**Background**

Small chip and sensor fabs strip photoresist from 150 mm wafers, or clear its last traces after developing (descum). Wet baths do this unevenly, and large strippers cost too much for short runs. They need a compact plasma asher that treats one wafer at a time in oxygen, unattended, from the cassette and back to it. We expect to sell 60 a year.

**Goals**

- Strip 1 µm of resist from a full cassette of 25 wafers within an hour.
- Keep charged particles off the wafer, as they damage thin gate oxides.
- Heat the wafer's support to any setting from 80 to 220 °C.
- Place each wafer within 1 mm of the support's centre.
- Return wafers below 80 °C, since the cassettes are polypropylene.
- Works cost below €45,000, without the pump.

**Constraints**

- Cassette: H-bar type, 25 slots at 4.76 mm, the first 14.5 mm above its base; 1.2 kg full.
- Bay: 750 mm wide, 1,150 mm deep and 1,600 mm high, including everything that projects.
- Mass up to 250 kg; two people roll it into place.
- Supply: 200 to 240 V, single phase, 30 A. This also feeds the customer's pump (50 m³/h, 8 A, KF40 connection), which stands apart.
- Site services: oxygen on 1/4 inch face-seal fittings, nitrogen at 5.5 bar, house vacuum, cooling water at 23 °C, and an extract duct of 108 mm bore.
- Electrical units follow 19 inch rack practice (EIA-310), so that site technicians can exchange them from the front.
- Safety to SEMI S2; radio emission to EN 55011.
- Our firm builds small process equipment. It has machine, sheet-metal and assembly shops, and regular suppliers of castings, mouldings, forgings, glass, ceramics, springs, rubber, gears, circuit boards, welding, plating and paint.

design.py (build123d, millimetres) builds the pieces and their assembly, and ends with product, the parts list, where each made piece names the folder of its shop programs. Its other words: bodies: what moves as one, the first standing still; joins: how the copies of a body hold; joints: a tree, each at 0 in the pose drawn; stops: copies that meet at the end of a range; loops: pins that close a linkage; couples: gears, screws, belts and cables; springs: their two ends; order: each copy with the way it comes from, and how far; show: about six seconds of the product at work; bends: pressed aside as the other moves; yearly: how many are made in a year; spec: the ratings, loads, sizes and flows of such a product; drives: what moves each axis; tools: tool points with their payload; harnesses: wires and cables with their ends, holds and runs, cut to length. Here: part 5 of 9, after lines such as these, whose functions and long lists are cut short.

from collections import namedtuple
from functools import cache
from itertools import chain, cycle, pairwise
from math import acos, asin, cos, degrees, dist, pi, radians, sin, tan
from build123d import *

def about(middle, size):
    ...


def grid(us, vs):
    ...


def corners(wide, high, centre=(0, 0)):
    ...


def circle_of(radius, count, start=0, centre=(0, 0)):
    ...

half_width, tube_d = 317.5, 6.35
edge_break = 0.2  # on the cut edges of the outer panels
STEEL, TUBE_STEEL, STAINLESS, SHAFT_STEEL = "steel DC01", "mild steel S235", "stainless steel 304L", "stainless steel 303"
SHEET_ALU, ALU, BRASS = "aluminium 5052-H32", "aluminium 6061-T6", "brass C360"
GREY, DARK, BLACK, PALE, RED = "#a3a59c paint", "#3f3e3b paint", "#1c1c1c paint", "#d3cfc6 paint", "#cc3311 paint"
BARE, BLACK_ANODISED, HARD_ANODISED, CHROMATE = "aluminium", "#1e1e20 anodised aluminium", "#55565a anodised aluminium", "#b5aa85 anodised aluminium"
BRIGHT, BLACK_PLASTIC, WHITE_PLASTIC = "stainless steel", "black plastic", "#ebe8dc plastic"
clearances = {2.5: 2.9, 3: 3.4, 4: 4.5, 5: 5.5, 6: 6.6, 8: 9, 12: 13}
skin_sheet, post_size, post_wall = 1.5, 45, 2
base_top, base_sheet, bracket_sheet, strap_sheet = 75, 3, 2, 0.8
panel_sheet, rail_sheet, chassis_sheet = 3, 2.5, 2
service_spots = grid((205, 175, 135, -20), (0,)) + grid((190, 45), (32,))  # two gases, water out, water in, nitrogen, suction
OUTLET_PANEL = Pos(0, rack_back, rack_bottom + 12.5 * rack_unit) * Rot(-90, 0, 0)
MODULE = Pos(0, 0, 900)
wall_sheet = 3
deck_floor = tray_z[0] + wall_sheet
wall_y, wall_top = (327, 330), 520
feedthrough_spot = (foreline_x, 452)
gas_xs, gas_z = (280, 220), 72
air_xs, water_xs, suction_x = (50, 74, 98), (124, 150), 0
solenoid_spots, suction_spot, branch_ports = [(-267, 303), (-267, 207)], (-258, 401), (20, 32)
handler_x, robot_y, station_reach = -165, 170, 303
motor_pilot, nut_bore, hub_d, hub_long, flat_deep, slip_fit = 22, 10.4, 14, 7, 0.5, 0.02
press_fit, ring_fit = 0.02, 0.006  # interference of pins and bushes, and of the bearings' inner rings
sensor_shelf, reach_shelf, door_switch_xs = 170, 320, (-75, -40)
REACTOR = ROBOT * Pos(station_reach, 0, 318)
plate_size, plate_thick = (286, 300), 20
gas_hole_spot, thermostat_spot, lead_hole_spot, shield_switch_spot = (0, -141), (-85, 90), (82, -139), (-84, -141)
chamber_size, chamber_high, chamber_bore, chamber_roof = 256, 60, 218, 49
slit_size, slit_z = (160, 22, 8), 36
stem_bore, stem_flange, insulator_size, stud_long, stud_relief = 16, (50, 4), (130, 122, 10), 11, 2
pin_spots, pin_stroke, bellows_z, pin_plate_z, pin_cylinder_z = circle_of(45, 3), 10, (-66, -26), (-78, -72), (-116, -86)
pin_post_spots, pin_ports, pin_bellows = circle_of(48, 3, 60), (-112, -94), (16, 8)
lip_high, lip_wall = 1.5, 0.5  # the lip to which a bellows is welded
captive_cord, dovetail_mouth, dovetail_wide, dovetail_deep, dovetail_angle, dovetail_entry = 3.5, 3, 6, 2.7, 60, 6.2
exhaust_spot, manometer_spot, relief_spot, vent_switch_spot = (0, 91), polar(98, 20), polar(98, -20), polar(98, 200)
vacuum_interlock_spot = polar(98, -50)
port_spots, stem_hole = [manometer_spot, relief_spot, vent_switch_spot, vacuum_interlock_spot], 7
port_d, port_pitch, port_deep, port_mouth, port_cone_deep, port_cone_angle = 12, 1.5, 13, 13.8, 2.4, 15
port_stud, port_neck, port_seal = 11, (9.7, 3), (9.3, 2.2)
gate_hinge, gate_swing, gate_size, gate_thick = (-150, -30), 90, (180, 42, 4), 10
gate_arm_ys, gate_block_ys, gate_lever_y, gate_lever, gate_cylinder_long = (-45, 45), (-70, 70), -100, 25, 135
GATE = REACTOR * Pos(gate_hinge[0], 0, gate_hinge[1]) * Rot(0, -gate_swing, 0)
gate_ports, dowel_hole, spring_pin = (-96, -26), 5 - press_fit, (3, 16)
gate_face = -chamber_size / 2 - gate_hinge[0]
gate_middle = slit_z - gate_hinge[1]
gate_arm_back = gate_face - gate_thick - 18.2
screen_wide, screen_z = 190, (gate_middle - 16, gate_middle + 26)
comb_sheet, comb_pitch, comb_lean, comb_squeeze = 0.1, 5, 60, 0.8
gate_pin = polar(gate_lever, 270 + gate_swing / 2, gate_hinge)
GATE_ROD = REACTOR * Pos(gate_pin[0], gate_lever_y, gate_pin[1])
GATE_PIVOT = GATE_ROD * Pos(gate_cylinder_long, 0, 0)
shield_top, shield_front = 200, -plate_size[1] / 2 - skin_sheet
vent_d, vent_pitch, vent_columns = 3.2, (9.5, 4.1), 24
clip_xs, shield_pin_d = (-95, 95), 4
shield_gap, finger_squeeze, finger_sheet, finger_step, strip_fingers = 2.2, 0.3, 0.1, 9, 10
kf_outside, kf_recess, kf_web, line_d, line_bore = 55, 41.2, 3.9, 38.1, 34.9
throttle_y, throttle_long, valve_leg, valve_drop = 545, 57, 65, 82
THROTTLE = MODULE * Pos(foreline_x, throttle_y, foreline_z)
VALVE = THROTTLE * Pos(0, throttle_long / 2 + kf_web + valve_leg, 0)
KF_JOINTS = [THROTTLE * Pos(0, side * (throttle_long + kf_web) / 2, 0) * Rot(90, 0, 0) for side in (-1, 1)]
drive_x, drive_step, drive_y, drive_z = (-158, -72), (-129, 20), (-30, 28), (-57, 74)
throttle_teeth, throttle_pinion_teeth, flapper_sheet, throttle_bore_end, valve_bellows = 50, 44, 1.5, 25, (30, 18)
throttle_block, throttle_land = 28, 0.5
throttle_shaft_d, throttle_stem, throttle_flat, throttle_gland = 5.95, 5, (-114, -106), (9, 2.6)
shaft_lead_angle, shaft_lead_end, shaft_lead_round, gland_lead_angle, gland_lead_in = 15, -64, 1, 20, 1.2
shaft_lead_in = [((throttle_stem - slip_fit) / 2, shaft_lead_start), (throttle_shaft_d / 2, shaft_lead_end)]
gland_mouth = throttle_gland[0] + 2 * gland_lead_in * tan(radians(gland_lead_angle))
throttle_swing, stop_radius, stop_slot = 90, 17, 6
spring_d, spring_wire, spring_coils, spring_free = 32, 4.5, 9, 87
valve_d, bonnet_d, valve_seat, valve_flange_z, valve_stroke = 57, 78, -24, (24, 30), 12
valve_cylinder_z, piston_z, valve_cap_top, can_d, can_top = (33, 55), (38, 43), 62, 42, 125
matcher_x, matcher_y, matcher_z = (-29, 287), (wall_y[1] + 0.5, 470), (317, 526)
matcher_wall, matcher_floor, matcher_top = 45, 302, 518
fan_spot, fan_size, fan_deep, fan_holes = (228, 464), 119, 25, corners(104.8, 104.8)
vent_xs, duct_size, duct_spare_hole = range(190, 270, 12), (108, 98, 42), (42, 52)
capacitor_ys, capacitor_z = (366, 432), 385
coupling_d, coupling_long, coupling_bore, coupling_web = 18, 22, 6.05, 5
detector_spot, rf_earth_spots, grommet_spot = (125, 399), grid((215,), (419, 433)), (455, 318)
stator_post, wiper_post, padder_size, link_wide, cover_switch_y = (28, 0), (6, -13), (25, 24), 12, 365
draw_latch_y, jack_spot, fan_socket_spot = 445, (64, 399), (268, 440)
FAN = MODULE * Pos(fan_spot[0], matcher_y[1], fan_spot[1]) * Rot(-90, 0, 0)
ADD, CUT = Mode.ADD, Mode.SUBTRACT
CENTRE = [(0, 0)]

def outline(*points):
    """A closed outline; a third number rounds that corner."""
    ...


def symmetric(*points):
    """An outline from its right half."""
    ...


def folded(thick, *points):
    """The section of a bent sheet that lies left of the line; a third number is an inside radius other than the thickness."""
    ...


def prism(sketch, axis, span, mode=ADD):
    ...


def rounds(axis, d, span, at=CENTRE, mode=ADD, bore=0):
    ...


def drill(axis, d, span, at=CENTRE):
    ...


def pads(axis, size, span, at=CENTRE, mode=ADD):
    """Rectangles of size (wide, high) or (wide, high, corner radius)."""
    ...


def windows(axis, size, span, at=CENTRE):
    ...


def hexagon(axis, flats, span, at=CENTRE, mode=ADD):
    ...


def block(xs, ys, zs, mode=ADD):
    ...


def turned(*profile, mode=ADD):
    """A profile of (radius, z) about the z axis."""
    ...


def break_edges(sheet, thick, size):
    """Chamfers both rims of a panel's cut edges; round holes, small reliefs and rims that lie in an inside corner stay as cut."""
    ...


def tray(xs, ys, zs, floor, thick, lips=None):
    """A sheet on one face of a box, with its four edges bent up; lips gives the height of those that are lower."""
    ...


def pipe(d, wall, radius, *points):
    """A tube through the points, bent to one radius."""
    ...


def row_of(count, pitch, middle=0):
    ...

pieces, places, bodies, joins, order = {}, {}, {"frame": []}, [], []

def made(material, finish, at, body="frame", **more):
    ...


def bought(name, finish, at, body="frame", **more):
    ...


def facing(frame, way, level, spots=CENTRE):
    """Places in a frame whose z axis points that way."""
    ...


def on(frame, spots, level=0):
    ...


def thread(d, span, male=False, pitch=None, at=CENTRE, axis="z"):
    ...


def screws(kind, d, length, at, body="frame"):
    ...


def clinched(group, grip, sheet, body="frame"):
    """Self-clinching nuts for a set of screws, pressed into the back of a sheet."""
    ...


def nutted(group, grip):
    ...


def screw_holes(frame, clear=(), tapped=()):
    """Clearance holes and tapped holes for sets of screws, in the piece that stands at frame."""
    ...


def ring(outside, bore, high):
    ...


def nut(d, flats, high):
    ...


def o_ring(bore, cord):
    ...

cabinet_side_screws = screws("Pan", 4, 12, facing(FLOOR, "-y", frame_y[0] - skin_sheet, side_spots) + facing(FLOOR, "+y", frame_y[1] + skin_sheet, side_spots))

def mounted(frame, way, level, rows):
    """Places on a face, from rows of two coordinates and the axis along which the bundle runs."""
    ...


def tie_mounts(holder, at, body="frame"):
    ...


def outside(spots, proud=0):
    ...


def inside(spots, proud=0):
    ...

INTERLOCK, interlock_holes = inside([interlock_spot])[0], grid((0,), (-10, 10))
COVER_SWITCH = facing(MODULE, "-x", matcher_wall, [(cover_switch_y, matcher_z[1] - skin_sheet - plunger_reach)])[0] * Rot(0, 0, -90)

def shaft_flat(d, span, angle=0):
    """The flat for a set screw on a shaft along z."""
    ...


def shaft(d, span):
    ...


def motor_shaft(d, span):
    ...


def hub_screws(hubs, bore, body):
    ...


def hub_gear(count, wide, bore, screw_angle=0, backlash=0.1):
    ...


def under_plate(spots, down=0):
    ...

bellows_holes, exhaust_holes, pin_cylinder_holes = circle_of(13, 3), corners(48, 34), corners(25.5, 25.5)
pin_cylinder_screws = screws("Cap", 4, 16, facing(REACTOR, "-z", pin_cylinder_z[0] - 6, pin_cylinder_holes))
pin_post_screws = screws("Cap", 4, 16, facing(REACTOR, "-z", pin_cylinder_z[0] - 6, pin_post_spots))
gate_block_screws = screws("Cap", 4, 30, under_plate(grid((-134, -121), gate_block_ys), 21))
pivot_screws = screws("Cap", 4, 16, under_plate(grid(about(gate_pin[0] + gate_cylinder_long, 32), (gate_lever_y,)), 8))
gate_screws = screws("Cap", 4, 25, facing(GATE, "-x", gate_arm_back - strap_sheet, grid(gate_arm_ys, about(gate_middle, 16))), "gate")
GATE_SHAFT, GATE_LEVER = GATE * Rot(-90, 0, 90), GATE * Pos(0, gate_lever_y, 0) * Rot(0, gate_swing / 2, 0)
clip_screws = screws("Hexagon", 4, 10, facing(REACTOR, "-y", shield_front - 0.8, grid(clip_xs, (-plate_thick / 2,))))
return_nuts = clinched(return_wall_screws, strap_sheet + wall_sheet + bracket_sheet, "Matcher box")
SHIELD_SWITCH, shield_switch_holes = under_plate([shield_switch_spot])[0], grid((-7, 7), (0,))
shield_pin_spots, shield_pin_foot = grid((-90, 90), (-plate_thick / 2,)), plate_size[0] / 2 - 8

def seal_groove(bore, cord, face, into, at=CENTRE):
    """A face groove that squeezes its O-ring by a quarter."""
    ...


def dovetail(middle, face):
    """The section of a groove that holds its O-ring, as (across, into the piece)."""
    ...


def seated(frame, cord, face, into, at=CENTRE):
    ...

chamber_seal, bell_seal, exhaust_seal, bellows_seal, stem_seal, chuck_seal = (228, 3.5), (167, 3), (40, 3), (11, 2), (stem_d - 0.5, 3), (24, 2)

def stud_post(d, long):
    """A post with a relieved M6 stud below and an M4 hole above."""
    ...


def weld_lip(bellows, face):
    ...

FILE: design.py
pieces["Pin cylinder rod"]["threads"] = thread(4, (pin_plate_z[0], pin_plate_z[0] - 8))


@made(ALU, BARE, under_plate(pin_post_spots), threads=thread(6, (-stud_relief, -stud_long), True))
def make_cylinder_post():
    return stud_post(10, -plate_thick - pin_cylinder_z[0])


@made(ALU, BARE, REACTOR)
def make_cylinder_plate():
    with BuildPart() as plate:
        prism(outline(*[(*corner, 9) for corner in circle_of(66, 3, 60)]), "z", (pin_cylinder_z[0] - 6, pin_cylinder_z[0]))
        screw_holes(REACTOR, [pin_cylinder_screws, pin_post_screws])
    return plate.part


STUD_THREAD = thread(port_d, (-port_neck[1], -port_stud), True, port_pitch)


def boss_stud(bore):
    """An ISO 6149 stud under z = 0."""
    rounds("z", port_d, (-port_stud, -port_neck[1]), bore=bore)
    rounds("z", port_neck[0], (-port_neck[1], 0), bore=bore)


@bought("ORING 9.3x2.2", "black rubber", on(REACTOR, port_spots, port_cone_deep / 2 - plate_thick), material="rubber FKM")
def make_port_seal():
    return o_ring(*port_seal)


@bought("capacitance manometer 10 torr, 15 V, stud ISO 6149 M12 x 1.5", BRIGHT, under_plate([manometer_spot]), grams=450, threads=STUD_THREAD)
def make_manometer():
    with BuildPart() as gauge:
        turned((2.5, 0), (6, 0), (6, 24), (32, 24, 3), (32, 96, 3), (0, 96), (0, 34), (2.5, 34))
        boss_stud(5)
        hexagon("z", 19, (0, 8))
        pads("y", (17, 8, 2), (28, 38), [(0, 70)])
    return gauge.part


def pressure_switch():
    with BuildPart() as switch:
        turned((2.5, 0), (6, 0), (6, 14), (12, 14), (12, 44, 2), (0, 44), (0, 16), (2.5, 16))
        hexagon("z", 19, (0, 8))
        boss_stud(5)
    return switch.part


@bought("differential pressure switch, vacuum-proof, shuts 3 mbar above the room, 24 V, stud ISO 6149 M12 x 1.5", BRIGHT, under_plate([vent_switch_spot]), grams=80, threads=STUD_THREAD)
def make_atmosphere_switch():  # ends the backfill 17 mbar before the relief valve opens, at any height and in any weather
    with BuildPart() as switch:
        add(pressure_switch())
        drill("x", 2, (6, 12), [(0, 24)])  # opens the back of the diaphragm to the room
    return switch.part


@bought("vacuum switch, 2 poles 24 V 2 A, shut below 50 mbar absolute, stud ISO 6149 M12 x 1.5", BRIGHT, under_plate([vacuum_interlock_spot]), grams=90, threads=STUD_THREAD)
def make_vacuum_interlock():  # frees RF and gas only once the air holds the door shut, with 480 N against the cylinder's 40
    return pressure_switch()


@bought("vacuum-tight relief valve, opens at 0.02 bar, 30 l/min, stud ISO 6149 M12 x 1.5", BRIGHT, under_plate([relief_spot]), grams=50, threads=STUD_THREAD)
def make_relief_valve():  # leaves 45 N on the bell and 10 N on the door
    with BuildPart() as valve:
        boss_stud(6)
        hexagon("z", 19, (0, 28))
        drill("z", 8, (18, 28))
    return valve.part


# Chamber door, drawn about its hinge as if shut

gate_seal = (slit_size[0] + 9, slit_size[1] + 9, slit_size[2] + 5)


def round_the_slit(section):
    """A section, as (across, toward -x), swept along the track of the door's seal."""
    with BuildPart() as loop:
        with BuildSketch(Plane.YZ, mode=Mode.PRIVATE) as track:
            RectangleRounded(*gate_seal)
        sweep(section.moved(Plane((0, 0, -gate_seal[1] / 2), x_dir=(0, 0, 1), z_dir=(0, -1, 0)).location), track.sketch.wire())
    return loop.part


@made(ALU, HARD_ANODISED, GATE, "gate")
def make_chamber_door():
    groove = round_the_slit(outline(*dovetail(0, 0))).moved(Pos(gate_face, 0, gate_middle))
    with BuildPart() as door:
        pads("x", gate_size, (gate_face - gate_thick, gate_face), [(0, gate_middle)])
        add(groove, mode=CUT)
        drill("x", dovetail_entry, (gate_face - dovetail_deep, gate_face), [(gate_seal[0] / 2, gate_middle)])
        screw_holes(GATE, tapped=[gate_screws])
    return door.part


@bought("O-ring 114 x 3.5, silicone 50 Shore A", "#77736c rubber", GATE * Pos(gate_face - dovetail_deep / 2, 0, gate_middle), "gate", material="silicone")
def make_door_seal():
    return round_the_slit(Face(Wire.make_circle(captive_cord / 2)))


@made(ALU, BARE, [GATE * Pos(0, y, 0) for y in gate_arm_ys], "gate")
def make_door_arm():
    back = gate_face - gate_thick
    with BuildPart() as arm:
        prism(outline((-9.5, -9.5, 9), (9.5, -9.5, 9), (9.5, 4, 9), (4, 9.5, 6), (4, gate_middle - 14, 4), (back, gate_middle - 14), (back, gate_middle + 14),
                      (gate_arm_back, gate_middle + 14), (gate_arm_back, 7, 6), (-9.5, 2.5, 9)), "y", (-8, 8))
        drill("y", 8, (-8, 8))
        drill("x", spring_pin[0], (-10, 10))
        screw_holes(GATE * Pos(0, gate_arm_ys[0], 0), [gate_screws])
    return arm.part


@made("stainless steel 304", BRIGHT, GATE, "gate")
def make_door_screen():  # covers the shield's window when the door is shut
    with BuildPart() as screen:
        block((gate_arm_back - strap_sheet, gate_arm_back), about(0, screen_wide), screen_z)
        screw_holes(GATE, [gate_screws])
    return screen.part


@made("stainless steel 304", "#a9a48f stainless steel", GATE, "gate", flexible=True)
def make_door_comb():  # spring fingers that earth the screen on the shield
    root, reach = screen_z[1] - 1, -plate_size[0] / 2 - skin_sheet - gate_hinge[0] - gate_arm_back - comb_sheet * cos(radians(comb_lean)) + comb_squeeze
    with BuildPart() as comb:
        prism(folded(comb_sheet, (gate_arm_back + reach, root + reach / tan(radians(comb_lean))), (gate_arm_back, root, 1), (gate_arm_back, root - 10)), "y", about(0, screen_wide))
        with BuildSketch(Plane((gate_arm_back, 0, root), x_dir=(0, 1, 0), z_dir=(cos(radians(comb_lean)), 0, -sin(radians(comb_lean))))):
            with Locations(*grid(row_of(screen_wide // comb_pitch - 1, comb_pitch), (3,))):
                Rectangle(1, 20, align=(Align.CENTER, Align.MIN))
        extrude(amount=1, both=True, mode=CUT)
    return comb.part


@made(SHAFT_STEEL, BRIGHT, GATE_SHAFT, "gate")
def make_door_shaft():
    with BuildPart() as axle:
        add(shaft(7.97, (gate_lever_y - 6, gate_block_ys[1] + 10)))
        with Locations(*[GATE_SHAFT.inverse() * pin for pin in places["Spring pin"][1:]]):
            Cylinder(spring_pin[0] / 2, 2 * spring_pin[1], mode=CUT)
    return axle.part


@made(ALU, BARE, [REACTOR * Pos(0, y, 0) for y in gate_block_ys])
def make_hinge_block():
    with BuildPart() as bearing_block:
        block((gate_hinge[0] - 10, -115), (-8, 8), (-plate_thick - 21, -plate_thick))
        drill("y", 12, (-8, 8), [gate_hinge])
        screw_holes(REACTOR * Pos(0, gate_block_ys[0], 0), [gate_block_screws])
    return bearing_block.part


@bought("sintered bronze bush 8 x 12 x 25", "bronze", [p for way, y in (("-y", gate_arm_ys[0] - 8.1), ("+y", gate_arm_ys[1] + 8.1)) for p in facing(REACTOR, way, y, [gate_hinge])], grams=11)
def make_hinge_bush():
    return ring(12.04, 8.02, 25)


@made(SHAFT_STEEL, BRIGHT, GATE_LEVER, "gate")
def make_door_lever():
    with BuildPart() as lever:
        prism(symmetric((6, -gate_lever - 6, 5), (9, 9, 6)), "y", (-4, 4))
        drill("y", 8, (-4, 4))
        drill("y", dowel_hole, (-4, 4), [(0, -gate_lever)])
        drill("x", spring_pin[0], (-9, 9))
    return lever.part


@bought("ISO2338 5x20", BRIGHT, [place * Pos(0, 10, 0) * Rot(90, 0, 0) for place in (GATE_ROD, GATE_PIVOT)], ["gate", "frame"])
def make_clevis_pin():
    return shaft(5, (0, 20))


GATE_CYLINDER = "air cylinder, bore 20, stroke 40, double acting, rear eye and rod clevis"


@bought(GATE_CYLINDER, BRIGHT, GATE_PIVOT, "gate cylinder", grams=120)
def make_door_cylinder():
    with BuildPart() as body:
        rounds("x", 23, (-105, -14))
        prism(outline((-15, -7), (7, -7, 6), (7, 7, 6), (-15, 7)), "y", (-4, 4))
        drill("y", 5.05, (-4, 4))
        drill("x", 8.05, (-105, -25))
        drill("z", 4, (-12, 0), grid(gate_ports, (0,)))
    return body.part


@bought(GATE_CYLINDER, "chrome", GATE_ROD, "gate rod", grams=55)
def make_door_cylinder_rod():
    with BuildPart() as rod:
        rounds("x", 8, (20, gate_cylinder_long - 25))
        prism(outline((-6, -6, 5), (24, -6), (24, 6), (-6, 6, 5)), "y", (-8, 8))
        block((-6, 17), (-4.1, 4.1), (-6, 6), CUT)
        drill("y", 5.05, (-8, 8))
    return rod.part


@bought("magnetic cylinder switch with clamp band, 5 to 24 V, NPN", BLACK_PLASTIC, [GATE_PIVOT * Pos(x, 0, 0) for x in door_switch_xs], "gate cylinder", grams=8)
def make_door_switch():
    with BuildPart() as switch:
        rounds("x", 24.4, about(0, 8))
        block(about(0, 20), (11, 18), about(0, 7))
        drill("x", 23, about(0, 20))
    return switch.part


@made(ALU, BARE, GATE_PIVOT)
def make_cylinder_fork():
    top = -plate_thick - gate_pin[1]
    with BuildPart() as fork:
        prism(symmetric((8, -8, 4), (8, top - 8, 3.5), (22, top - 8), (22, top)), "y", (-10, 10))
        block((-11, 11), (-4.1, 4.1), (-8, top - 11), CUT)
        drill("y", dowel_hole, (-10, 10))
        screw_holes(GATE_PIVOT, [pivot_screws])
    return fork.part


# Shield

def vent_field(rows, first):
    return [((k + row % 2 / 2 - (vent_columns - 1) / 2) * vent_pitch[0], first + row * vent_pitch[1]) for row in range(rows) for k in range(vent_columns - row % 2)]


@made(SHEET_ALU, BARE, REACTOR)
def make_reactor_shield():  # it lifts off its two pins once the clips' screws are out
    wide, notch = plate_size[0] + 2 * skin_sheet, (clearances[4], plate_thick + shield_pin_d, clearances[4] / 2)
    with BuildPart() as shield:
        tray(about(0, wide), (shield_front, wall_y[0] - robot_y - 0.5), (-plate_thick, shield_top), "+z", skin_sheet, {"+y": 0})
        block(about(0, wide - 4 * skin_sheet), (0, wall_y[0] - robot_y - shield_gap), (shield_top - skin_sheet, shield_top))
        windows("x", (232, 2 * (chamber_high + 4), 4), (-wide / 2, -plate_size[0] / 2))
        screw_holes(REACTOR, [clip_screws])
        windows("x", notch, (plate_size[0] / 2, wide / 2), [(y, -plate_thick) for y, _ in shield_pin_spots])
        drill("y", vent_d, (shield_front, shield_front + skin_sheet), vent_field(15, 60))
        drill("z", vent_d, (shield_top - skin_sheet, shield_top), vent_field(29, -116))
    return shield.part


SHIELD_BACK, shield_edge, strip_long = facing(REACTOR, "-y", wall_y[0] - robot_y)[0], (plate_size[0] + skin_sheet) / 2, strip_fingers * finger_step


@bought("RF finger stock, self-adhesive, 90 long", "nickel",
        [SHIELD_BACK * Pos(side * shield_edge, z) * Rot(0, 0, -side * 90) for side in (-1, 1) for z in row_of(2, strip_long + 10, (shield_top - plate_thick) / 2 - 5)]
        + on(SHIELD_BACK, grid(row_of(3, strip_long + 1), (shield_top - skin_sheet / 2,))), material="beryllium copper", flexible=True, grams=1)
def make_finger_strip():  # its foot sticks to the wall, and the shield's edge bears on the fingers' crowns
    crown = shield_gap + finger_squeeze - finger_sheet
    with BuildPart() as strip:
        prism(folded(finger_sheet, (-8, 0), (-4, 0, 0.5), (-1.2, crown, 0.5), (1.2, crown, 0.5), (1.9, 1.4)), "x", about(0, strip_long))
        windows("z", (0.6, 7), (0, 2 * crown), grid(row_of(strip_fingers - 1, finger_step), (0,)))
    return strip.part


@bought("ISO2338 4x12", BRIGHT, facing(REACTOR, "+x", shield_pin_foot, shield_pin_spots))
def make_shield_pin():
    return shaft(shield_pin_d, (0, 12))


@made("stainless steel 304", BRIGHT, [REACTOR * Pos(x, shield_front, 0) for x in clip_xs])
def make_shield_clip():
    with BuildPart() as clip:
        prism(folded(strap_sheet, (0, -18), (0, 28, 2), (-4, 32, 2), (-4, 40)), "x", about(0, 12))
        drill("y", clearances[4], (-1, 0), [(0, -plate_thick / 2)])
    return clip.part


@bought("interlock switch with offset plunger, 24 V 3 A", BLACK_PLASTIC, SHIELD_SWITCH, grams=15)
def make_shield_interlock():
    reach = shield_switch_spot[1] - shield_front
    with BuildPart() as switch:
        prism(outline((-7, 0), (7, 0), (7, 3), (reach + 5, 3), (reach + 5, 14), (-7, 14)), "x", about(0, 22))
        rounds("z", 4, (0, 3), [(0, reach + 0.7)])
        drill("z", clearances[3], (0, 14), shield_switch_holes)
    return switch.part


# ---------------------------------------------------------------- Gas supply

GAS_LINES = inside(grid(gas_xs, (gas_z,)))
face_seal = {"pitch": 1.411}  # face seal 1/4: 9/16-18
seal_d, inlet_out, inlet_in, filter_long, flow_long = 14.29, wall_sheet + 8 + 15.7, 24, 50, 124
face_gasket = (11.9, 5.6, 0.7)
flow_y = wall_y[0] - inlet_in - filter_long - 2 * face_gasket[2] - flow_long / 2
FLOW_CONTROLLERS = on(MODULE, grid(gas_xs, (flow_y,)), gas_z)
flow_holes, flow_foot = [(-9, -34.5), (9, 34.5)], -12.7  # MFC foot
flow_screws = screws("Pan", 4, 8, [p for unit in FLOW_CONTROLLERS for p in facing(unit, "-z", flow_foot - 2, flow_holes)])
gas_stand_spots = corners(20, 116, (sum(gas_xs) / 2, flow_y))
gas_stand_screws = screws("Pan", 4, 8, on(MODULE, gas_stand_spots, deck_floor + bracket_sheet))
gas_stand_nuts = clinched(gas_stand_screws, bracket_sheet + wall_sheet, "Module tray")


@made(SHEET_ALU, BARE, MODULE)
def make_gas_stand():
    top = gas_z + flow_foot - 2
    with BuildPart() as stand:
        prism(folded(bracket_sheet, *[(flow_y + y, z) for y, z in ((-68, deck_floor), (-44, deck_floor), (-44, top), (44, top), (44, deck_floor), (68, deck_floor))]),
              "x", (gas_xs[1] - 16, gas_xs[0] + 16))
        screw_holes(MODULE, [flow_screws])
        windows("z", (clearances[4], 8, clearances[4] / 2), (deck_floor, deck_floor + bracket_sheet), gas_stand_spots)
    return stand.part


@bought("bulkhead union, face seal 1/4 male, 316L", BRIGHT, GAS_LINES, grams=60, material="stainless steel 316L",
        threads=thread(seal_d, (0, inlet_in - 4.8), True, **face_seal) + thread(seal_d, (-21.9, -11), True, **face_seal))
def make_gas_inlet():
    tip = -inlet_out
    with BuildPart() as union:
        turned((0, tip + 0.4), (3.3, tip + 0.4), (3.925, tip - 0.15, 0.45), (4.55, tip + 0.4), (6.1, tip + 0.4), (6.1, tip + 4.8), (seal_d / 2, tip + 4.8),
               (seal_d / 2, inlet_in - 4.8), (6.1, inlet_in - 4.8), (6.1, inlet_in), (0, inlet_in))
        hexagon("z", 19.05, (-wall_sheet - 8, -wall_sheet))
        drill("z", 4.6, (tip, inlet_in))
    return union.part


INLET_FACES = [line * Pos(0, 0, -inlet_out) * Rot(180, 0, 0) for line in GAS_LINES]


@bought("gland and nut of a metal hose, face seal 1/4 female, with nickel gasket", BRIGHT, INLET_FACES, grams=30, threads=thread(seal_d, (-12.7, 0), **face_seal))
def make_hose_nut():
    with BuildPart() as end:
        hexagon("z", 19.05, (-12.7, 7.9))
        rounds("z", 9, (7.9, 18))
        drill("z", seal_d, (-12.7, 0))
        drill("z", 4.6, (0, 18))
    return end.part


UNIONS = inside(grid(air_xs + water_xs, (gas_z,))) + facing(OUTLET_PANEL, "-z", -panel_sheet, service_spots) + inside([(suction_x, gas_z)])


@bought("bulkhead union for tube 1/4, 316", BRIGHT, UNIONS, grams=35, threads=thread(seal_d, (0, 12), True, **face_seal))
def make_tube_union():
    with BuildPart() as union:
        rounds("z", seal_d, (-20, 12))
        hexagon("z", 17, (-wall_sheet - 6, -wall_sheet))
        drill("z", tube_d, (-20, 12))
    return union.part


@bought("push-in double elbow, plug-in stem 1/4 to two tubes 4", BLACK_PLASTIC, UNIONS[-1], grams=8, material="PBT-GF30")
def make_suction_branch():
    with BuildPart() as branch:
        rounds("z", tube_d, (2, 14))
        pads("z", (11, 11, 3), (14, 38))
        rounds("x", 9, (-12, 0), grid((0,), branch_ports))
        drill("z", 4, (2, 35))
        drill("x", 3.8, (-12, 0), grid((0,), branch_ports))
    return branch.part


@bought("bulkhead nut 9/16-18", BRIGHT, GAS_LINES + UNIONS, grams=6, threads=thread(seal_d, (0, 5), **face_seal))
def make_inlet_nut():
    return nut(seal_d, 19.05, 5)


@bought("in-line gas filter 0.003 micron, face seal 1/4 female, 316L", BRIGHT, [line * Pos(0, 0, inlet_in + face_gasket[2]) for line in GAS_LINES], grams=110, material="stainless steel 316L",
        threads=thread(seal_d, (-12.7, 0), **face_seal) + thread(seal_d, (filter_long + 12.7, filter_long), **face_seal))
def make_gas_filter():
    with BuildPart() as unit:
        rounds("z", 18, (0, filter_long))
        for mouth, seat, back in ((-12.7, 0, 8), (filter_long + 12.7, filter_long, filter_long - 8)):
            hexagon("z", 19.05, (mouth, back))
            drill("z", seal_d, (mouth, seat))
        drill("z", 4.6, (0, filter_long))
    return unit.part


@bought("face seal 1/4 gasket, nickel", "nickel", [line * Pos(0, 0, inlet_in + long + k * face_gasket[2]) for k, long in enumerate((0, filter_long, filter_long + flow_long)) for line in GAS_LINES],
        grams=0.5)
def make_face_gasket():  # the beads that bite into it are left off the bought parts
    return ring(*face_gasket)


@bought("mass flow controller, oxygen, 5 l/min and 300 sccm, 15 V 3 W, face seal 1/4", BRIGHT, FLOW_CONTROLLERS, grams=800, material="stainless steel 316L",
        threads=thread(4, (flow_foot, flow_foot + 7), at=flow_holes) + [t for side in (-1, 1) for t in thread(seal_d, (side * 57, side * 46), True, axis="y", **face_seal)])
def make_flow_controller():
    with BuildPart() as unit:
        pads("z", (28, 80, 2), (flow_foot, 112))
        pads("y", (8, 17, 2), (-46, -40), [(0, 92)])
        rounds("y", seal_d, about(0, flow_long - 9.6))
        rounds("y", 12.2, about(0, flow_long))
        drill("y", 4.6, about(0, flow_long))
        drill("z", 4, (flow_foot, flow_foot + 7), flow_holes)
    return unit.part


@bought("gas shut-off solenoid valve 24 V 4 W, normally shut, face seal 1/4 to tube 1/4", BRIGHT, [unit * Pos(0, -flow_long / 2 - face_gasket[2], 0) for unit in FLOW_CONTROLLERS],
        grams=220, material="stainless steel 316L", threads=thread(seal_d, (12.7, 0), axis="y", **face_seal))
def make_gas_valve():
    with BuildPart() as valve:
        hexagon("y", 19.05, (-8, 12.7))
        block((-12, 12), (-36, -8), (-12, 12))
        hexagon("y", 14, (-50, -36))
        rounds("z", 24, (12, 52), [(0, -22)])
        drill("y", seal_d, (0, 12.7))
        drill("y", 4.6, (-50, 0))
    return valve.part


# ---------------------------------------------------------------- Foreline

def kf_face(at=0, out=1, rim=0):
    """The profile of a KF40 flange from its tube round to its bore; rim rounds its edges."""
    back = 3 + (kf_outside - line_d) / 2 * tan(radians(15))
    profile = ((line_d / 2, -back), (kf_outside / 2, -3, rim), (kf_outside / 2, 0, rim), (kf_recess / 2, 0, rim), (kf_recess / 2, -2.5), (line_bore / 2, -2.5, rim))
    return [(r, at + out * z, *corner) for r, z, *corner in profile]


EXHAUST = REACTOR * Pos(*exhaust_spot, -plate_thick)
stub_long, elbow_radius, elbow_socket = 20, 57, 4
STUB = KF_JOINTS[0] * Pos(0, 0, kf_web / 2) * Rot(180, 0, 0)


@made(STAINLESS, BRIGHT, EXHAUST)
def make_exhaust_flange():
    with BuildPart() as flange:
        rounds("z", 70, (-8, 0), bore=line_bore)
        drill("z", line_d + 0.1, (-8, -elbow_socket))
        seal_groove(*exhaust_seal, 0, -1)
        drill("z", clearances[4], (-8, 0), exhaust_holes)
    return flange.part


@bought("ORING 40x3", "black rubber", seated(EXHAUST, exhaust_seal[1], 0, -1), material="rubber FKM")
def make_exhaust_seal():
    return o_ring(*exhaust_seal)


@made(STAINLESS, BRIGHT, EXHAUST)
def make_exhaust_elbow():
    _, back, down = STUB.position - EXHAUST.position
    with BuildPart() as elbow:
        pipe(line_d, (line_d - line_bore) / 2, elbow_radius, (0, 0, -elbow_socket), (0, 0, down), (0, back - stub_long, down))
    return elbow.part


@made(STAINLESS, BRIGHT, STUB)
def make_exhaust_stub():  # KF40 flange
    with BuildPart() as stub:
        turned((line_bore / 2, -stub_long), (line_d / 2, -stub_long), *kf_face())
    return stub.part


@bought("KF40 centring ring", BRIGHT, KF_JOINTS, grams=10, material="stainless steel 304")
def make_centring_ring():
    with BuildPart() as centring:
        rounds("z", 41, about(0, kf_web + 4), bore=39)
        rounds("z", 42.2, about(0, kf_web), bore=39)
    return centring.part


@bought("ORING 42x5", "black rubber", KF_JOINTS, material="rubber FKM")
def make_flange_seal():
    return o_ring(42, 5)


KF_CLAMP = "KF40 hinged clamp with wing nut"


def clamp_half(side):
    flank = lambda r: kf_web / 2 + 3 + (kf_outside / 2 - r) * tan(radians(15))
    turned((22, -8.5), (33, -8.5, 3), (33, 8.5, 3), (22, 8.5), (22, flank(22)), (29.5, flank(29.5)), (29.5, -flank(29.5)), (22, -flank(22)))
    pads("z", (14, 14, 4), (-5, 5), [(38, 0)])
    pads("z", (20, 12, 5.5), (-5, 5), [(-40, 0)])
    rounds("z", 6, (-6, 6), [(-44, 0)])  # the hinge's rivet
    block((-50, 50), (0, -side * 40), (-9, 9), CUT)


@bought(KF_CLAMP, BARE, KF_JOINTS, grams=45)
def make_upper_clamp_half():
    with BuildPart() as half:
        clamp_half(1)
    return half.part


@bought(KF_CLAMP, BARE, KF_JOINTS, grams=60)
def make_lower_clamp_half():
    with BuildPart() as half:
        clamp_half(-1)
        rounds("y", 10, (-22, -7), [(39, 0)])
        prism(outline((35, -14), (43, -14), (53, -28, 3), (39, -22), (25, -28, 3)), "z", (-1.5, 1.5))
    return half.part


# Throttle

THROTTLE_AXIS = THROTTLE * Rot(0, 90, 0)
throttle_motor_z = (throttle_teeth + throttle_pinion_teeth) / 2
THROTTLE_MOTOR = THROTTLE * Pos(drive_step[0], 0, throttle_motor_z) * Rot(0, 90, 0)
THROTTLE_HUB, throttle_lead = THROTTLE_AXIS * Pos(0, 0, throttle_flat[1]) * Rot(0, 0, 90), 180 / throttle_teeth
THROTTLE_GEAR = THROTTLE_HUB * Rot(0, 0, -throttle_lead)
THROTTLE_ROTOR = THROTTLE_MOTOR * Rot(0, 0, 90 + 180 / throttle_pinion_teeth)
THROTTLE_PINION = THROTTLE_ROTOR * Pos(0, 0, 23)
throttle_motor_holes, adapter_x, drive_lead_spot = corners(44, 44), (drive_x[1], drive_x[1] + 10), (-135, -14)
lid_holes = [(drive_x[1] - 4.5, z) for z in (drive_z[0] + 4.5, drive_z[1] - 4.5)] + [(drive_x[0] + 4.5, drive_z[0] + 4.5), (drive_x[0] + 4.5, drive_step[1] - 4.5),
                                                                                     (drive_step[0] + 7, drive_z[1] - 3), (drive_x[1] - 3.5, 10)]
drive_case_screws = screws("Cap", 4, 25, facing(THROTTLE, "-x", drive_x[1] - 7, grid((0,), (-22, 22))))
adapter_screws = screws("Cap", 4, 16, facing(THROTTLE, "+x", adapter_x[1], grid((-17, 17), (60,))))
drive_lid_screws = screws("Cap", 3, 10, facing(THROTTLE, "+y", drive_y[1] + 2, lid_holes))
throttle_motor_screws = screws("Cap", 3, 10, facing(THROTTLE_MOTOR, "-z", -5, throttle_motor_holes))
throttle_gear_screw = hub_screws([THROTTLE_HUB], throttle_stem, "flapper")
flapper_screws = screws("Cap", 2.5, 4, facing(THROTTLE, "+y", flapper_sheet / 2, grid((-8, 8), (0,))), "flapper")
throttle_pinion_screw = hub_screws([THROTTLE_PINION], 6, "throttle rotor")
DRIVE_SOCKET = facing(THROTTLE, "-x", drive_x[0], [(8, -14)])[0]
drive_socket_screws = screws("Pan", 3, 6, on(DRIVE_SOCKET, corners(23, 23), 2.5))


@made(STAINLESS, BRIGHT, THROTTLE)
def make_throttle_body():  # KF40 flanges
    face, (gland_d, gland_long) = throttle_long / 2, throttle_gland
    with BuildPart() as body:
        revolve(outline(*kf_face(face), *reversed(kf_face(-face, -1))), Axis.Y)
        block((adapter_x[1], 33), about(0, throttle_block), (-33, 33))
        rounds("y", kf_outside + 2 * throttle_land, about(0, throttle_block + 2 * throttle_land))
        drill("y", line_bore, (-face, face))
        drill("x", 6, (adapter_x[1], throttle_bore_end))
        drill("x", gland_d, (adapter_x[1], adapter_x[1] + gland_lead_in + gland_long))
        with Locations(Plane.YZ.offset(adapter_x[1] + gland_lead_in / 2)):
            Cone(gland_mouth / 2, gland_d / 2, gland_lead_in, mode=CUT)
        drill("y", 4, (6, 14), [(-54, 0)])
        screw_holes(THROTTLE, tapped=[drive_case_screws])
    return body.part


@made(STAINLESS, BRIGHT, THROTTLE_AXIS, "flapper")
def make_throttle_shaft():  # carbon-coated, so that it runs dry in the body
    (foot, crest), tail, tip = shaft_lead_in, throttle_flat[0], throttle_bore_end - 0.1
    with BuildPart() as spindle:
        turned((0, tail), (foot[0], tail), (*foot, shaft_lead_round), (*crest, shaft_lead_round), (crest[0], tip), (0, tip))
        chamfer(spindle.faces().filter_by(Axis.Z).edges(), 0.4)
        block((-3, 3), (-flapper_sheet / 2, 3), about(0, line_bore), CUT)
        shaft_flat(throttle_stem, throttle_flat, 90)
        screw_holes(THROTTLE_AXIS, tapped=[flapper_screws])
    return spindle.part


@made(STAINLESS, BRIGHT, THROTTLE, "flapper")
def make_throttle_flapper():
    with BuildPart() as disc:
        rounds("y", line_bore - 0.3, about(0, flapper_sheet))
        screw_holes(THROTTLE, [flapper_screws])
    return disc.part


@bought("ORING 5.5x2", "black rubber", THROTTLE_AXIS * Pos(0, 0, adapter_x[1] + gland_lead_in + throttle_gland[1] / 2), material="rubber FKM")
def make_throttle_seal():
    return o_ring(5.5, 2)


@made(ALU, RED, THROTTLE)
def make_drive_adapter():
    with BuildPart() as adapter:
        block(adapter_x, (-26, 26), (drive_z[0] + 6, drive_z[1] - 4))
        windows("x", (12, 5, 2.5), adapter_x, [(26, 10.5)])
        drill("x", 6.2, adapter_x)
        screw_holes(THROTTLE, [drive_case_screws, adapter_screws])
    return adapter.part


def drive_outline(wall=0, back_wall=0, radius=2):
    left, right, low, top = drive_x[0] + wall, drive_x[1] - back_wall, drive_z[0] + wall, drive_z[1] - wall
    step_x, step_z = drive_step[0] + wall, drive_step[1] - wall
    return outline((left, low, radius), (right, low, radius), (right, top, radius), (step_x, top, radius), (step_x, step_z, wall), (left, step_z, radius))


@made(ALU, RED, THROTTLE)
def make_drive_case():
    with BuildPart() as case:
        prism(drive_outline(), "y", drive_y)
        prism(drive_outline(3, 7, 12), "y", (drive_y[0] + 3, drive_y[1]), CUT)
        drill("x", 6.2, (drive_x[1] - 7, drive_x[1]))
        drill("x", dowel_hole, (drive_x[1] - 7, drive_x[1]), [(-stop_radius, 0)])
        drill("x", motor_pilot, (drive_step[0], drive_step[0] + 3), [(0, throttle_motor_z)])
        drill("x", 18, (drive_x[0], drive_x[0] + 3), [(8, -14)])
        drill("y", 8, (drive_y[0], drive_y[0] + 3), [drive_lead_spot])  # for the motor's leads
        screw_holes(THROTTLE, [drive_case_screws], [drive_lid_screws, throttle_motor_screws, drive_socket_screws, adapter_screws])
    return case.part


@bought("grommet for a hole of 8, bore 5", "black rubber", facing(THROTTLE, "+y", drive_y[0], [drive_lead_spot]), grams=1, material="rubber EPDM")
def make_drive_grommet():
    with BuildPart() as grommet:
        turned((2.5, -1.5), (4.6, -1.5), (4.6, 0), (4, 0), (4, 3), (4.6, 3), (4.6, 4.5), (2.5, 4.5))
    return grommet.part


@made(SHEET_ALU, RED, THROTTLE)
def make_drive_lid():
    with BuildPart() as lid:
        prism(drive_outline(), "y", (drive_y[1], drive_y[1] + 2))
        screw_holes(THROTTLE, [drive_lid_screws])
    return lid.part


THROTTLE_DRIVE = "stepper motor, round 52, 0.6 N m 1 A"


@bought(THROTTLE_DRIVE, BLACK, THROTTLE_MOTOR, grams=480)
def make_throttle_motor():
    with BuildPart() as case:
        turned((0, -50), (25.5, -50, 2), (25.5, -35), (25, -35), (25, -18), (25.5, -18), (25.5, 0), (10.97, 0), (10.97, 2), (0, 2))
        pads("z", (53, 53, 4), (-5, 0))
        drill("z", 6.1, (-44, 2))
        drill("z", clearances[3], (-5, 0), throttle_motor_holes)
    return case.part


@bought(THROTTLE_DRIVE, BRIGHT, THROTTLE_ROTOR, "throttle rotor", grams=16)
def make_throttle_motor_shaft():
    return motor_shaft(6, (-44, 28))


@made(BRASS, "brass", THROTTLE_GEAR, "flapper")
def make_throttle_gear():  # its slot ends on the stop pin, where the controller finds shut and open
    slack = degrees((stop_slot - 5) / 2 / stop_radius)
    with BuildPart() as gear:
        add(hub_gear(throttle_teeth, 5, throttle_stem, throttle_lead))
        with BuildSketch():
            SlotArc(Edge.make_circle(stop_radius, start_angle=180 + throttle_lead - throttle_swing + slack, end_angle=180 + throttle_lead - slack), stop_slot)
        extrude(amount=5, mode=CUT)
    return gear.part


@bought("ISO2338 5x35", BRIGHT, facing(THROTTLE, "-x", drive_x[1], [(-stop_radius, 0)]))
def make_throttle_stop():
    return shaft(5, (0, 35))


@made(SHAFT_STEEL, BRIGHT, THROTTLE_PINION, "throttle rotor")
def make_throttle_pinion():
    return hub_gear(throttle_pinion_teeth, 5, 6)


@bought("circular flange socket, shell 14", "#77683f anodised aluminium", DRIVE_SOCKET, grams=20, threads=thread(22, (14, 5), True, 1.27))
def make_drive_socket():
    with BuildPart() as socket:
        pads("z", (30, 30, 3), (0, 2.5))
        rounds("z", 22, (2.5, 14))
        drill("z", 3.2, (0, 2.5), corners(23, 23))
    return socket.part


@bought("circular plug, shell 14, with cable clamp", "#77683f anodised aluminium", DRIVE_SOCKET, grams=50, threads=thread(22, (7, 14), pitch=1.27))
def make_drive_plug():
    with BuildPart() as connector:
        turned((0, 14), (11, 14), (11, 7), (14.5, 7), (14.5, 21), (11, 21), (11, 24), (13, 24), (13, 33), (11, 33), (11, 35), (14, 35), (14, 48, 2), (7, 48), (7, 60), (0, 60))
        pads("z", (22, 8, 2), (51, 59))
        rounds("y", 4, (-6, 6), grid((-8.5, 8.5), (55,)))
        drill("z", 2, (36, 47), circle_of(14.2, 10))
        for radius, span in ((14.7, (10, 18)), (13.2, (26, 33))):  # knurls
            drill("z", 1, span, circle_of(radius, 36, 5))
    return connector.part


# Isolation valve: air lifts the poppet, the spring shuts it

valve_bolts = circle_of(34.5, 4, 45)
valve_screws = screws("Cap", 4, 40, on(VALVE, valve_bolts, valve_cap_top - 3))  # they run 11 in their threads, and the spring is slack after 8

piston_screw = screws("Cap", 4, 16, on(VALVE, CENTRE, piston_z[1] + 1), "poppet")
bonnet_seal, poppet_seal, poppet_top = (56, 2), (36, captive_cord), valve_seat + 6
poppet_track = sum(poppet_seal) / 2
pilot_z = piston_z[0] - 0.8


@made(STAINLESS, BRIGHT, VALVE)
def make_valve_body():  # KF40 flange
    inner, (under, top), rim = valve_d / 2 - 2, valve_flange_z, 0.4
    with BuildPart() as body:
        turned(*kf_face(-valve_drop, -1, rim), (line_bore / 2, valve_seat), (inner, valve_seat), (inner, top), (bonnet_d / 2, top, rim), (bonnet_d / 2, under, rim),
               (valve_d / 2, under), (valve_d / 2, valve_seat - 8, 3), (line_d / 2, valve_seat - 8))
        drill("y", line_d + 0.1, (-valve_d, 0))
        seal_groove(*bonnet_seal, top, -1)
        screw_holes(VALVE, tapped=[valve_screws])
    return body.part


@made(STAINLESS, BRIGHT, VALVE * Rot(90, 0, 0))
def make_valve_port():  # KF40 flange
    with BuildPart() as port:
        turned((line_bore / 2, 0), (line_d / 2, 0), *kf_face(valve_leg))
        drill("y", valve_d - 3, (-30, 30))
    return port.part


@made(STAINLESS, BRIGHT, VALVE)
def make_valve_bonnet():
    with BuildPart() as bonnet:
        rounds("z", bonnet_d, (valve_flange_z[1], valve_cylinder_z[0]), bore=8.2)
        weld_lip(valve_bellows, valve_flange_z[1])
        screw_holes(VALVE, [valve_screws])
    return bonnet.part


@bought("ORING 56x2", "black rubber", seated(VALVE, bonnet_seal[1], valve_flange_z[1], -1), material="rubber FKM")
def make_bonnet_seal():
    return o_ring(*bonnet_seal)


@made("stainless steel 316L", BRIGHT, VALVE * Pos(0, 0, poppet_top))
def make_valve_bellows():  # edge-welded diaphragms, drawn as their envelope
    return ring(*valve_bellows, valve_flange_z[1] - lip_high - poppet_top)


@made(STAINLESS, BRIGHT, VALVE, "poppet")
def make_valve_poppet():
    with BuildPart() as poppet:
        turned((0, valve_seat), (24, valve_seat), (24, poppet_top), (3.98, poppet_top), (3.98, piston_z[0] - 1), (3.6, piston_z[0]), (0, piston_z[0]))
        turned(*dovetail(poppet_track, valve_seat), mode=CUT)
        drill("z", dovetail_entry, (valve_seat, valve_seat + dovetail_deep), [(poppet_track, 0)])
        drill("z", piston_screw.d, (piston_z[0] - 14, piston_z[0]))
    return poppet.part


@bought("ORING 36x3.5", "black rubber", VALVE * Pos(0, 0, valve_seat + dovetail_deep / 2), "poppet", material="rubber FKM")
def make_poppet_seal():
    return o_ring(*poppet_seal)


@made(ALU, BLACK_ANODISED, VALVE)
def make_valve_cylinder():
    low, top = valve_cylinder_z
    with BuildPart() as cylinder:
        turned((4, low), (bonnet_d / 2, low), (bonnet_d / 2, top), (28.4, top), (28, top - 1), (28, pilot_z - 0.8), (4, pilot_z - 0.8))
        drill("z", 10.3, (low, low + 2))
        block((bonnet_d / 2 - 1, bonnet_d / 2), (-10, 10), (low, top), CUT)
        drill("x", 5, (bonnet_d / 2 - 8, bonnet_d / 2), [(0, pilot_z)])
        drill("x", 1.5, (26, 34), [(0, pilot_z)])
        screw_holes(VALVE, [valve_screws])
    return cylinder.part


@bought("ORING 7.5x1.5", "black rubber", VALVE * Pos(0, 0, valve_cylinder_z[0] + 1), material="rubber NBR")
def make_rod_seal():
    return o_ring(7.5, 1.5)


@made(ALU, BARE, VALVE, "poppet")
def make_valve_piston():
    with BuildPart() as piston:
        rounds("z", 55.8, piston_z, bore=clearances[4])
        rounds("z", 57, about(sum(piston_z) / 2, 2.6), mode=CUT, bore=52.6)
    return piston.part


@bought("ORING 52.5x2", "black rubber", VALVE * Pos(0, 0, sum(piston_z) / 2), "poppet", material="rubber NBR")
def make_piston_seal():
    return o_ring(52.5, 2)


@bought("bonded sealing washer M4, 4.5 x 7 x 1", "zinc steel", VALVE * Pos(0, 0, piston_z[1]), "poppet", grams=0.2)
def make_piston_washer():
    return ring(7, clearances[4], 1)


@made("spring steel", "blackened steel", VALVE * Pos(0, 0, piston_z[1]))
def make_valve_spring():  # 22 N/mm: 175 N on the seat, 440 N open; drawn as its envelope
    return ring(spring_d, spring_d - 2 * spring_wire, can_top - 3 - piston_z[1])


@made(ALU, BLACK_ANODISED, VALVE)
def make_valve_cap():
    low = valve_cylinder_z[1]
    with BuildPart() as cap:
        turned((can_d / 2 + 2.1, low), (bonnet_d / 2, low, 0.5), (bonnet_d / 2, valve_cap_top, 1), (can_d / 2 + 0.05, valve_cap_top), (can_d / 2 + 0.05, low + 2), (can_d / 2 + 2.1, low + 2))
        drill("z", 10, (valve_cap_top - 3, valve_cap_top), valve_bolts)
        screw_holes(VALVE, [valve_screws])
    return cap.part


@made(ALU, BARE, VALVE)
def make_spring_can():
    low, r = valve_cylinder_z[1], can_d / 2
    with BuildPart() as can:
        turned((17, low), (r + 2, low), (r + 2, low + 2), (r, low + 2), (r, can_top, 1), (1.25, can_top), (1.25, can_top - 3), (17, can_top - 3))
    return can.part


PILOT_VALVE = "solenoid pilot valve 3/2, 24 V 0.7 W, M5 nipple and tube fitting"
PILOT = VALVE * Pos(bonnet_d / 2 + 21, 0, pilot_z)


@bought(PILOT_VALVE, "chrome", PILOT, grams=75, threads=thread(5, (-22, -27), True, axis="x"))
def make_pilot_valve():
    with BuildPart() as valve:
        turned((0, -6), (10.5, -6), (10.5, 6), (11.5, 6), (11.5, 15), (10, 15), (10, 30), (0, 30))
        hexagon("x", 8, (-22, 18))
        hexagon("x", 12, (18, 30))
        rounds("x", 5, (-27, -22))
        drill("x", 1.5, (-27, 30))
        drill("z", 1, (6, 15), circle_of(11.7, 30, 6))  # knurl
    return valve.part


@bought(PILOT_VALVE, "#e3c916 plastic", PILOT, grams=8)
def make_pilot_coil():
    with BuildPart() as coil:
        turned((0, 22), (11, 22), (11, 37, 2), (0, 37))
        block((-6, 0), (9, 15), (25, 32))
        drill("z", 20 - press_fit, (22, 30))
        drill("z", 2, (36, 37), [*CENTRE, *circle_of(6, 8)])
    return coil.part


# ---------------------------------------------------------------- Matcher and fan

matcher_back, matcher_side = matcher_y[1] - skin_sheet, matcher_x[1] - skin_sheet
matcher_screws = screws("Pan", 4, 8, outside(grid((100, 170), (504,)) + grid((70, 260), (420,)), 2))
matcher_nuts = clinched(matcher_screws, 2 + wall_sheet, "Rear wall")
cover_screws = screws("Pan", 4, 8, facing(MODULE, "+x", matcher_x[1], grid((360, 440), (340,))))
cover_nuts = clinched(cover_screws, skin_sheet + 2, "Matcher box")
contact_screws = screws("Pan", 3, 6, facing(MODULE, "+y", matcher_back + 0.8, grid([90 + 41 * k for k in range(5)], (311,))))
contact_nuts = clinched(contact_screws, strap_sheet + bracket_sheet, "Matcher box")
fan_plate = 8
fan_screws = screws("Cap", 4, 40, on(FAN, fan_holes, fan_deep + fan_plate))
fan_nuts = clinched(fan_screws, fan_plate + fan_deep + skin_sheet, "Matcher cover")
latch_face = matcher_x[0] + skin_sheet
latch_bracket_screws = screws("Pan", 4, 8, outside(grid((-12,), (296, 330)), 2))
latch_bracket_nuts = clinched(latch_bracket_screws, 2 + wall_sheet, "Rear wall")
DRAW_LATCH = MODULE * Pos(latch_face, draw_latch_y, 0)
draw_latch_screws = screws("Pan", 3, 6, facing(DRAW_LATCH, "-x", -1.5, grid((-12, 12), (304,))))
draw_latch_nuts = clinched(draw_latch_screws, 1.5 + bracket_sheet, "Latch bracket")
hook_screws = screws("Pan", 3, 6, facing(DRAW_LATCH, "-x", -3, grid((0,), (386,))))
hook_nuts = clinched(hook_screws, 1.5 + skin_sheet, "Matcher cover")
RF_JACK, jack_holes = facing(MODULE, "-z", matcher_floor, [jack_spot])[0], corners(18.2, 18.2)
jack_screws = screws("Pan", 3, 6, on(RF_JACK, jack_holes, 2))
jack_nuts = clinched(jack_screws, 2 + bracket_sheet, "Matcher box")
TUNERS = facing(MODULE, "+x", matcher_wall, grid(capacitor_ys, (capacitor_z,)))
TUNER_BODIES = ["tune rotor", "load rotor"]
tuner_holes, capacitor_ends = grid(about(0, 28), (0,)), (32, 122)
capacitor_foot = capacitor_z - matcher_floor - 2
tuner_screws = screws("Pan", 3, 6, [p for tuner in TUNERS for p in on(tuner, tuner_holes, 2)])
capacitor_screws = screws("Pan", 4, 10, [p for tuner in TUNERS for p in facing(tuner, "+x", capacitor_foot + 2, grid((0,), capacitor_ends))])
DETECTOR, detector_holes = MODULE * Pos(*detector_spot, matcher_floor + bracket_sheet), grid((-10, 10), (0,))
detector_screws = screws("Pan", 3, 6, facing(DETECTOR, "-z", -bracket_sheet, detector_holes))
rf_earth_screws = screws("Pan", 4, 8, facing(MODULE, "-z", matcher_floor, rf_earth_spots))
rf_earth_nuts = nutted(rf_earth_screws, bracket_sheet + strap_sheet)
capacitor_tags = capacitor_ends[1] + 10
post_face = matcher_wall + capacitor_tags
stator_spots, wiper_spots = [[(y + across, capacitor_z - down) for y in capacitor_ys] for down, across in (stator_post, wiper_post)]
padder_face = post_face + strap_sheet + padder_size[1]
bridge_screw, coil_strap_screw, wiper_screw = [screws("Pan", 4, 6, facing(MODULE, "+x", post_face + strap_sheet, [at])) for at in (stator_spots[0], *wiper_spots)]
padder_screw = screws("Hexagon", 4, 10, facing(MODULE, "+x", padder_face + strap_sheet, stator_spots[1:]))
cover_switch_screws = screws("Pan", 4, 10, facing(COVER_SWITCH, "-z", -bracket_sheet, interlock_holes))
matcher_mounts = tie_mounts("Matcher box", mounted(MODULE, "+z", matcher_floor + bracket_sheet, [(90, grommet_spot[0], "x")]) + mounted(MODULE, "-x", matcher_wall, [(399, 322, "z")]))
coupling_screws = screws("Set", 3, 4, [p for tuner in TUNERS for p in facing(tuner, "-x", 2 - coupling_d / 2, grid((0,), (9, 23)))], ["tune rotor"] * 2 + ["load rotor"] * 2)


@made(SHEET_ALU, BARE, MODULE)
def make_matcher_box():
    front = (wall_y[1], wall_y[1] + 2)
    with BuildPart() as box:
        tray((matcher_wall, matcher_side), (wall_y[1], matcher_back), (matcher_floor, matcher_top), "-z", 2, {"+x": 60, "+y": 26, "-x": 200})
        drill("y", 22.3, front, [feedthrough_spot])
        windows("y", (6, 70, 3), front, grid(vent_xs, (fan_spot[1],)))
        drill("x", 12.2, (matcher_wall, matcher_wall + 2), grid(capacitor_ys, (capacitor_z,)))
        drill("z", 14.2, (matcher_floor, matcher_floor + 2), [jack_spot])
        windows("z", (12.2, 9.2), (matcher_floor, matcher_floor + 2), [fan_socket_spot])
        drill("x", 10, (matcher_wall, matcher_wall + 2), [grommet_spot])
        screw_holes(MODULE, [matcher_screws, cover_nuts, tuner_screws, capacitor_screws, standoff_screw, shunt_screw, detector_screws, rf_earth_screws, contact_nuts, jack_nuts,
                             return_nuts, cover_switch_screws])
    return box.part


@made(SHEET_ALU, BARE, MODULE)
def make_matcher_cover(edge=edge_break):
    back, low = (matcher_back, matcher_y[1]), matcher_z[0]
    with BuildPart() as cover:
        tray(matcher_x, matcher_y, matcher_z, "+z", skin_sheet, {"-y": matcher_z[1] - matcher_top})
        prism(outline((4, low - 1), (4, low), (11, low, 5), (11, 433, 9.4), (30, 433, 9.4), (30, low, 5), (37, low), (37, low - 1)), "y", back, CUT)
        drill("y", 112, back, [fan_spot])
        screw_holes(MODULE, [cover_screws, fan_nuts, hook_nuts])
        break_edges(cover, skin_sheet, edge)
    return cover.part


@made("stainless steel 304", BRIGHT, MODULE)
def make_contact_strip(edge=edge_break):
    with BuildPart() as strip:
        prism(folded(strap_sheet, (matcher_y[1], 326), (matcher_y[1], 316.4), (matcher_back, 314), (matcher_back, 306)), "x", (76, 276))
        drill("y", 2, (matcher_y[1] - 1, matcher_y[1] + 1), grid(row_of(3, 41, 161), (323,)))
        screw_holes(MODULE, [contact_screws])
        break_edges(strip, strap_sheet, edge)
    return strip.part


@made(SHEET_ALU, BARE, MODULE)
def make_latch_bracket():
    with BuildPart() as bracket:
        prism(folded(bracket_sheet, (latch_face, matcher_back - 3), (latch_face, wall_y[1]), (0, wall_y[1])), "z", (286, 340))
        screw_holes(MODULE, [latch_bracket_screws, draw_latch_nuts])
    return bracket.part


@bought("draw latch with wire loop and hook", "zinc steel", DRAW_LATCH, grams=30)
def make_draw_latch():
    with BuildPart() as latch:
        block((-1.5, 0), (-16, 16), (297, 311))
        prism(outline((-1.5, 297), (-1.5, 315), (-2, 315), (-2, 335), (-11, 335, 3), (-13, 305), (-22, 280), (-19, 279), (-11, 297)), "y", (-7, 7))
        pads("x", (19, 56, 4), (-8, -5.5), [(0, 353)])
        windows("x", (14, 43.5, 1.5), (-8, -5.5), [(0, 356.75)])
        screw_holes(DRAW_LATCH, [draw_latch_screws])
    return latch.part


@bought("hook for draw latch", "zinc steel", DRAW_LATCH, grams=4)
def make_latch_hook():
    with BuildPart() as hook:
        prism(folded(1.5, (-10, 382), (-10, 377, 0.5), (-1.5, 377, 0.5), (-1.5, 392)), "y", (-5, 5))
        screw_holes(DRAW_LATCH, [hook_screws])
    return hook.part


@bought("ceramic RF feedthrough 5 kV, M22 body, M4 ends", "white ceramic", outside([feedthrough_spot], 2), grams=70,
        threads=thread(22, (0, -12), True, 1) + thread(4, (-25, -14)) + thread(4, (20, 11)))
def make_feedthrough():
    with BuildPart() as bushing:
        turned((0, -25), (7, -25), (9, -12), (11, -12), (11, 0), (15, 0), (15, 4), (9, 4), (7, 20), (0, 20))
        drill("z", 4, (-25, -14))
        drill("z", 4, (11, 20))
    return bushing.part


TUNER_DRIVE = "DC gear motor 37 mm, 24 V 3 W, 5 rpm, 0.5 N m, with end switches"
CAPACITOR = "air variable capacitor 30 to 500 pF, 3 kV, ceramic ends"


@bought(TUNER_DRIVE, "#2b2b2b paint", TUNERS, grams=190, threads=thread(3, (0, -5), at=tuner_holes))
def make_tuner_motor():
    with BuildPart() as case:
        turned((0, -56), (15, -56), (15, -24), (18.5, -24), (18.5, 0), (6, 0), (6, 3), (3.05, 3), (3.05, -12), (0, -12))
        drill("z", 3, (-5, 0), tuner_holes)
    return case.part


@bought(TUNER_DRIVE, BRIGHT, TUNERS, TUNER_BODIES, grams=6)
def make_tuner_motor_shaft():
    return shaft(6, (-12, 13))
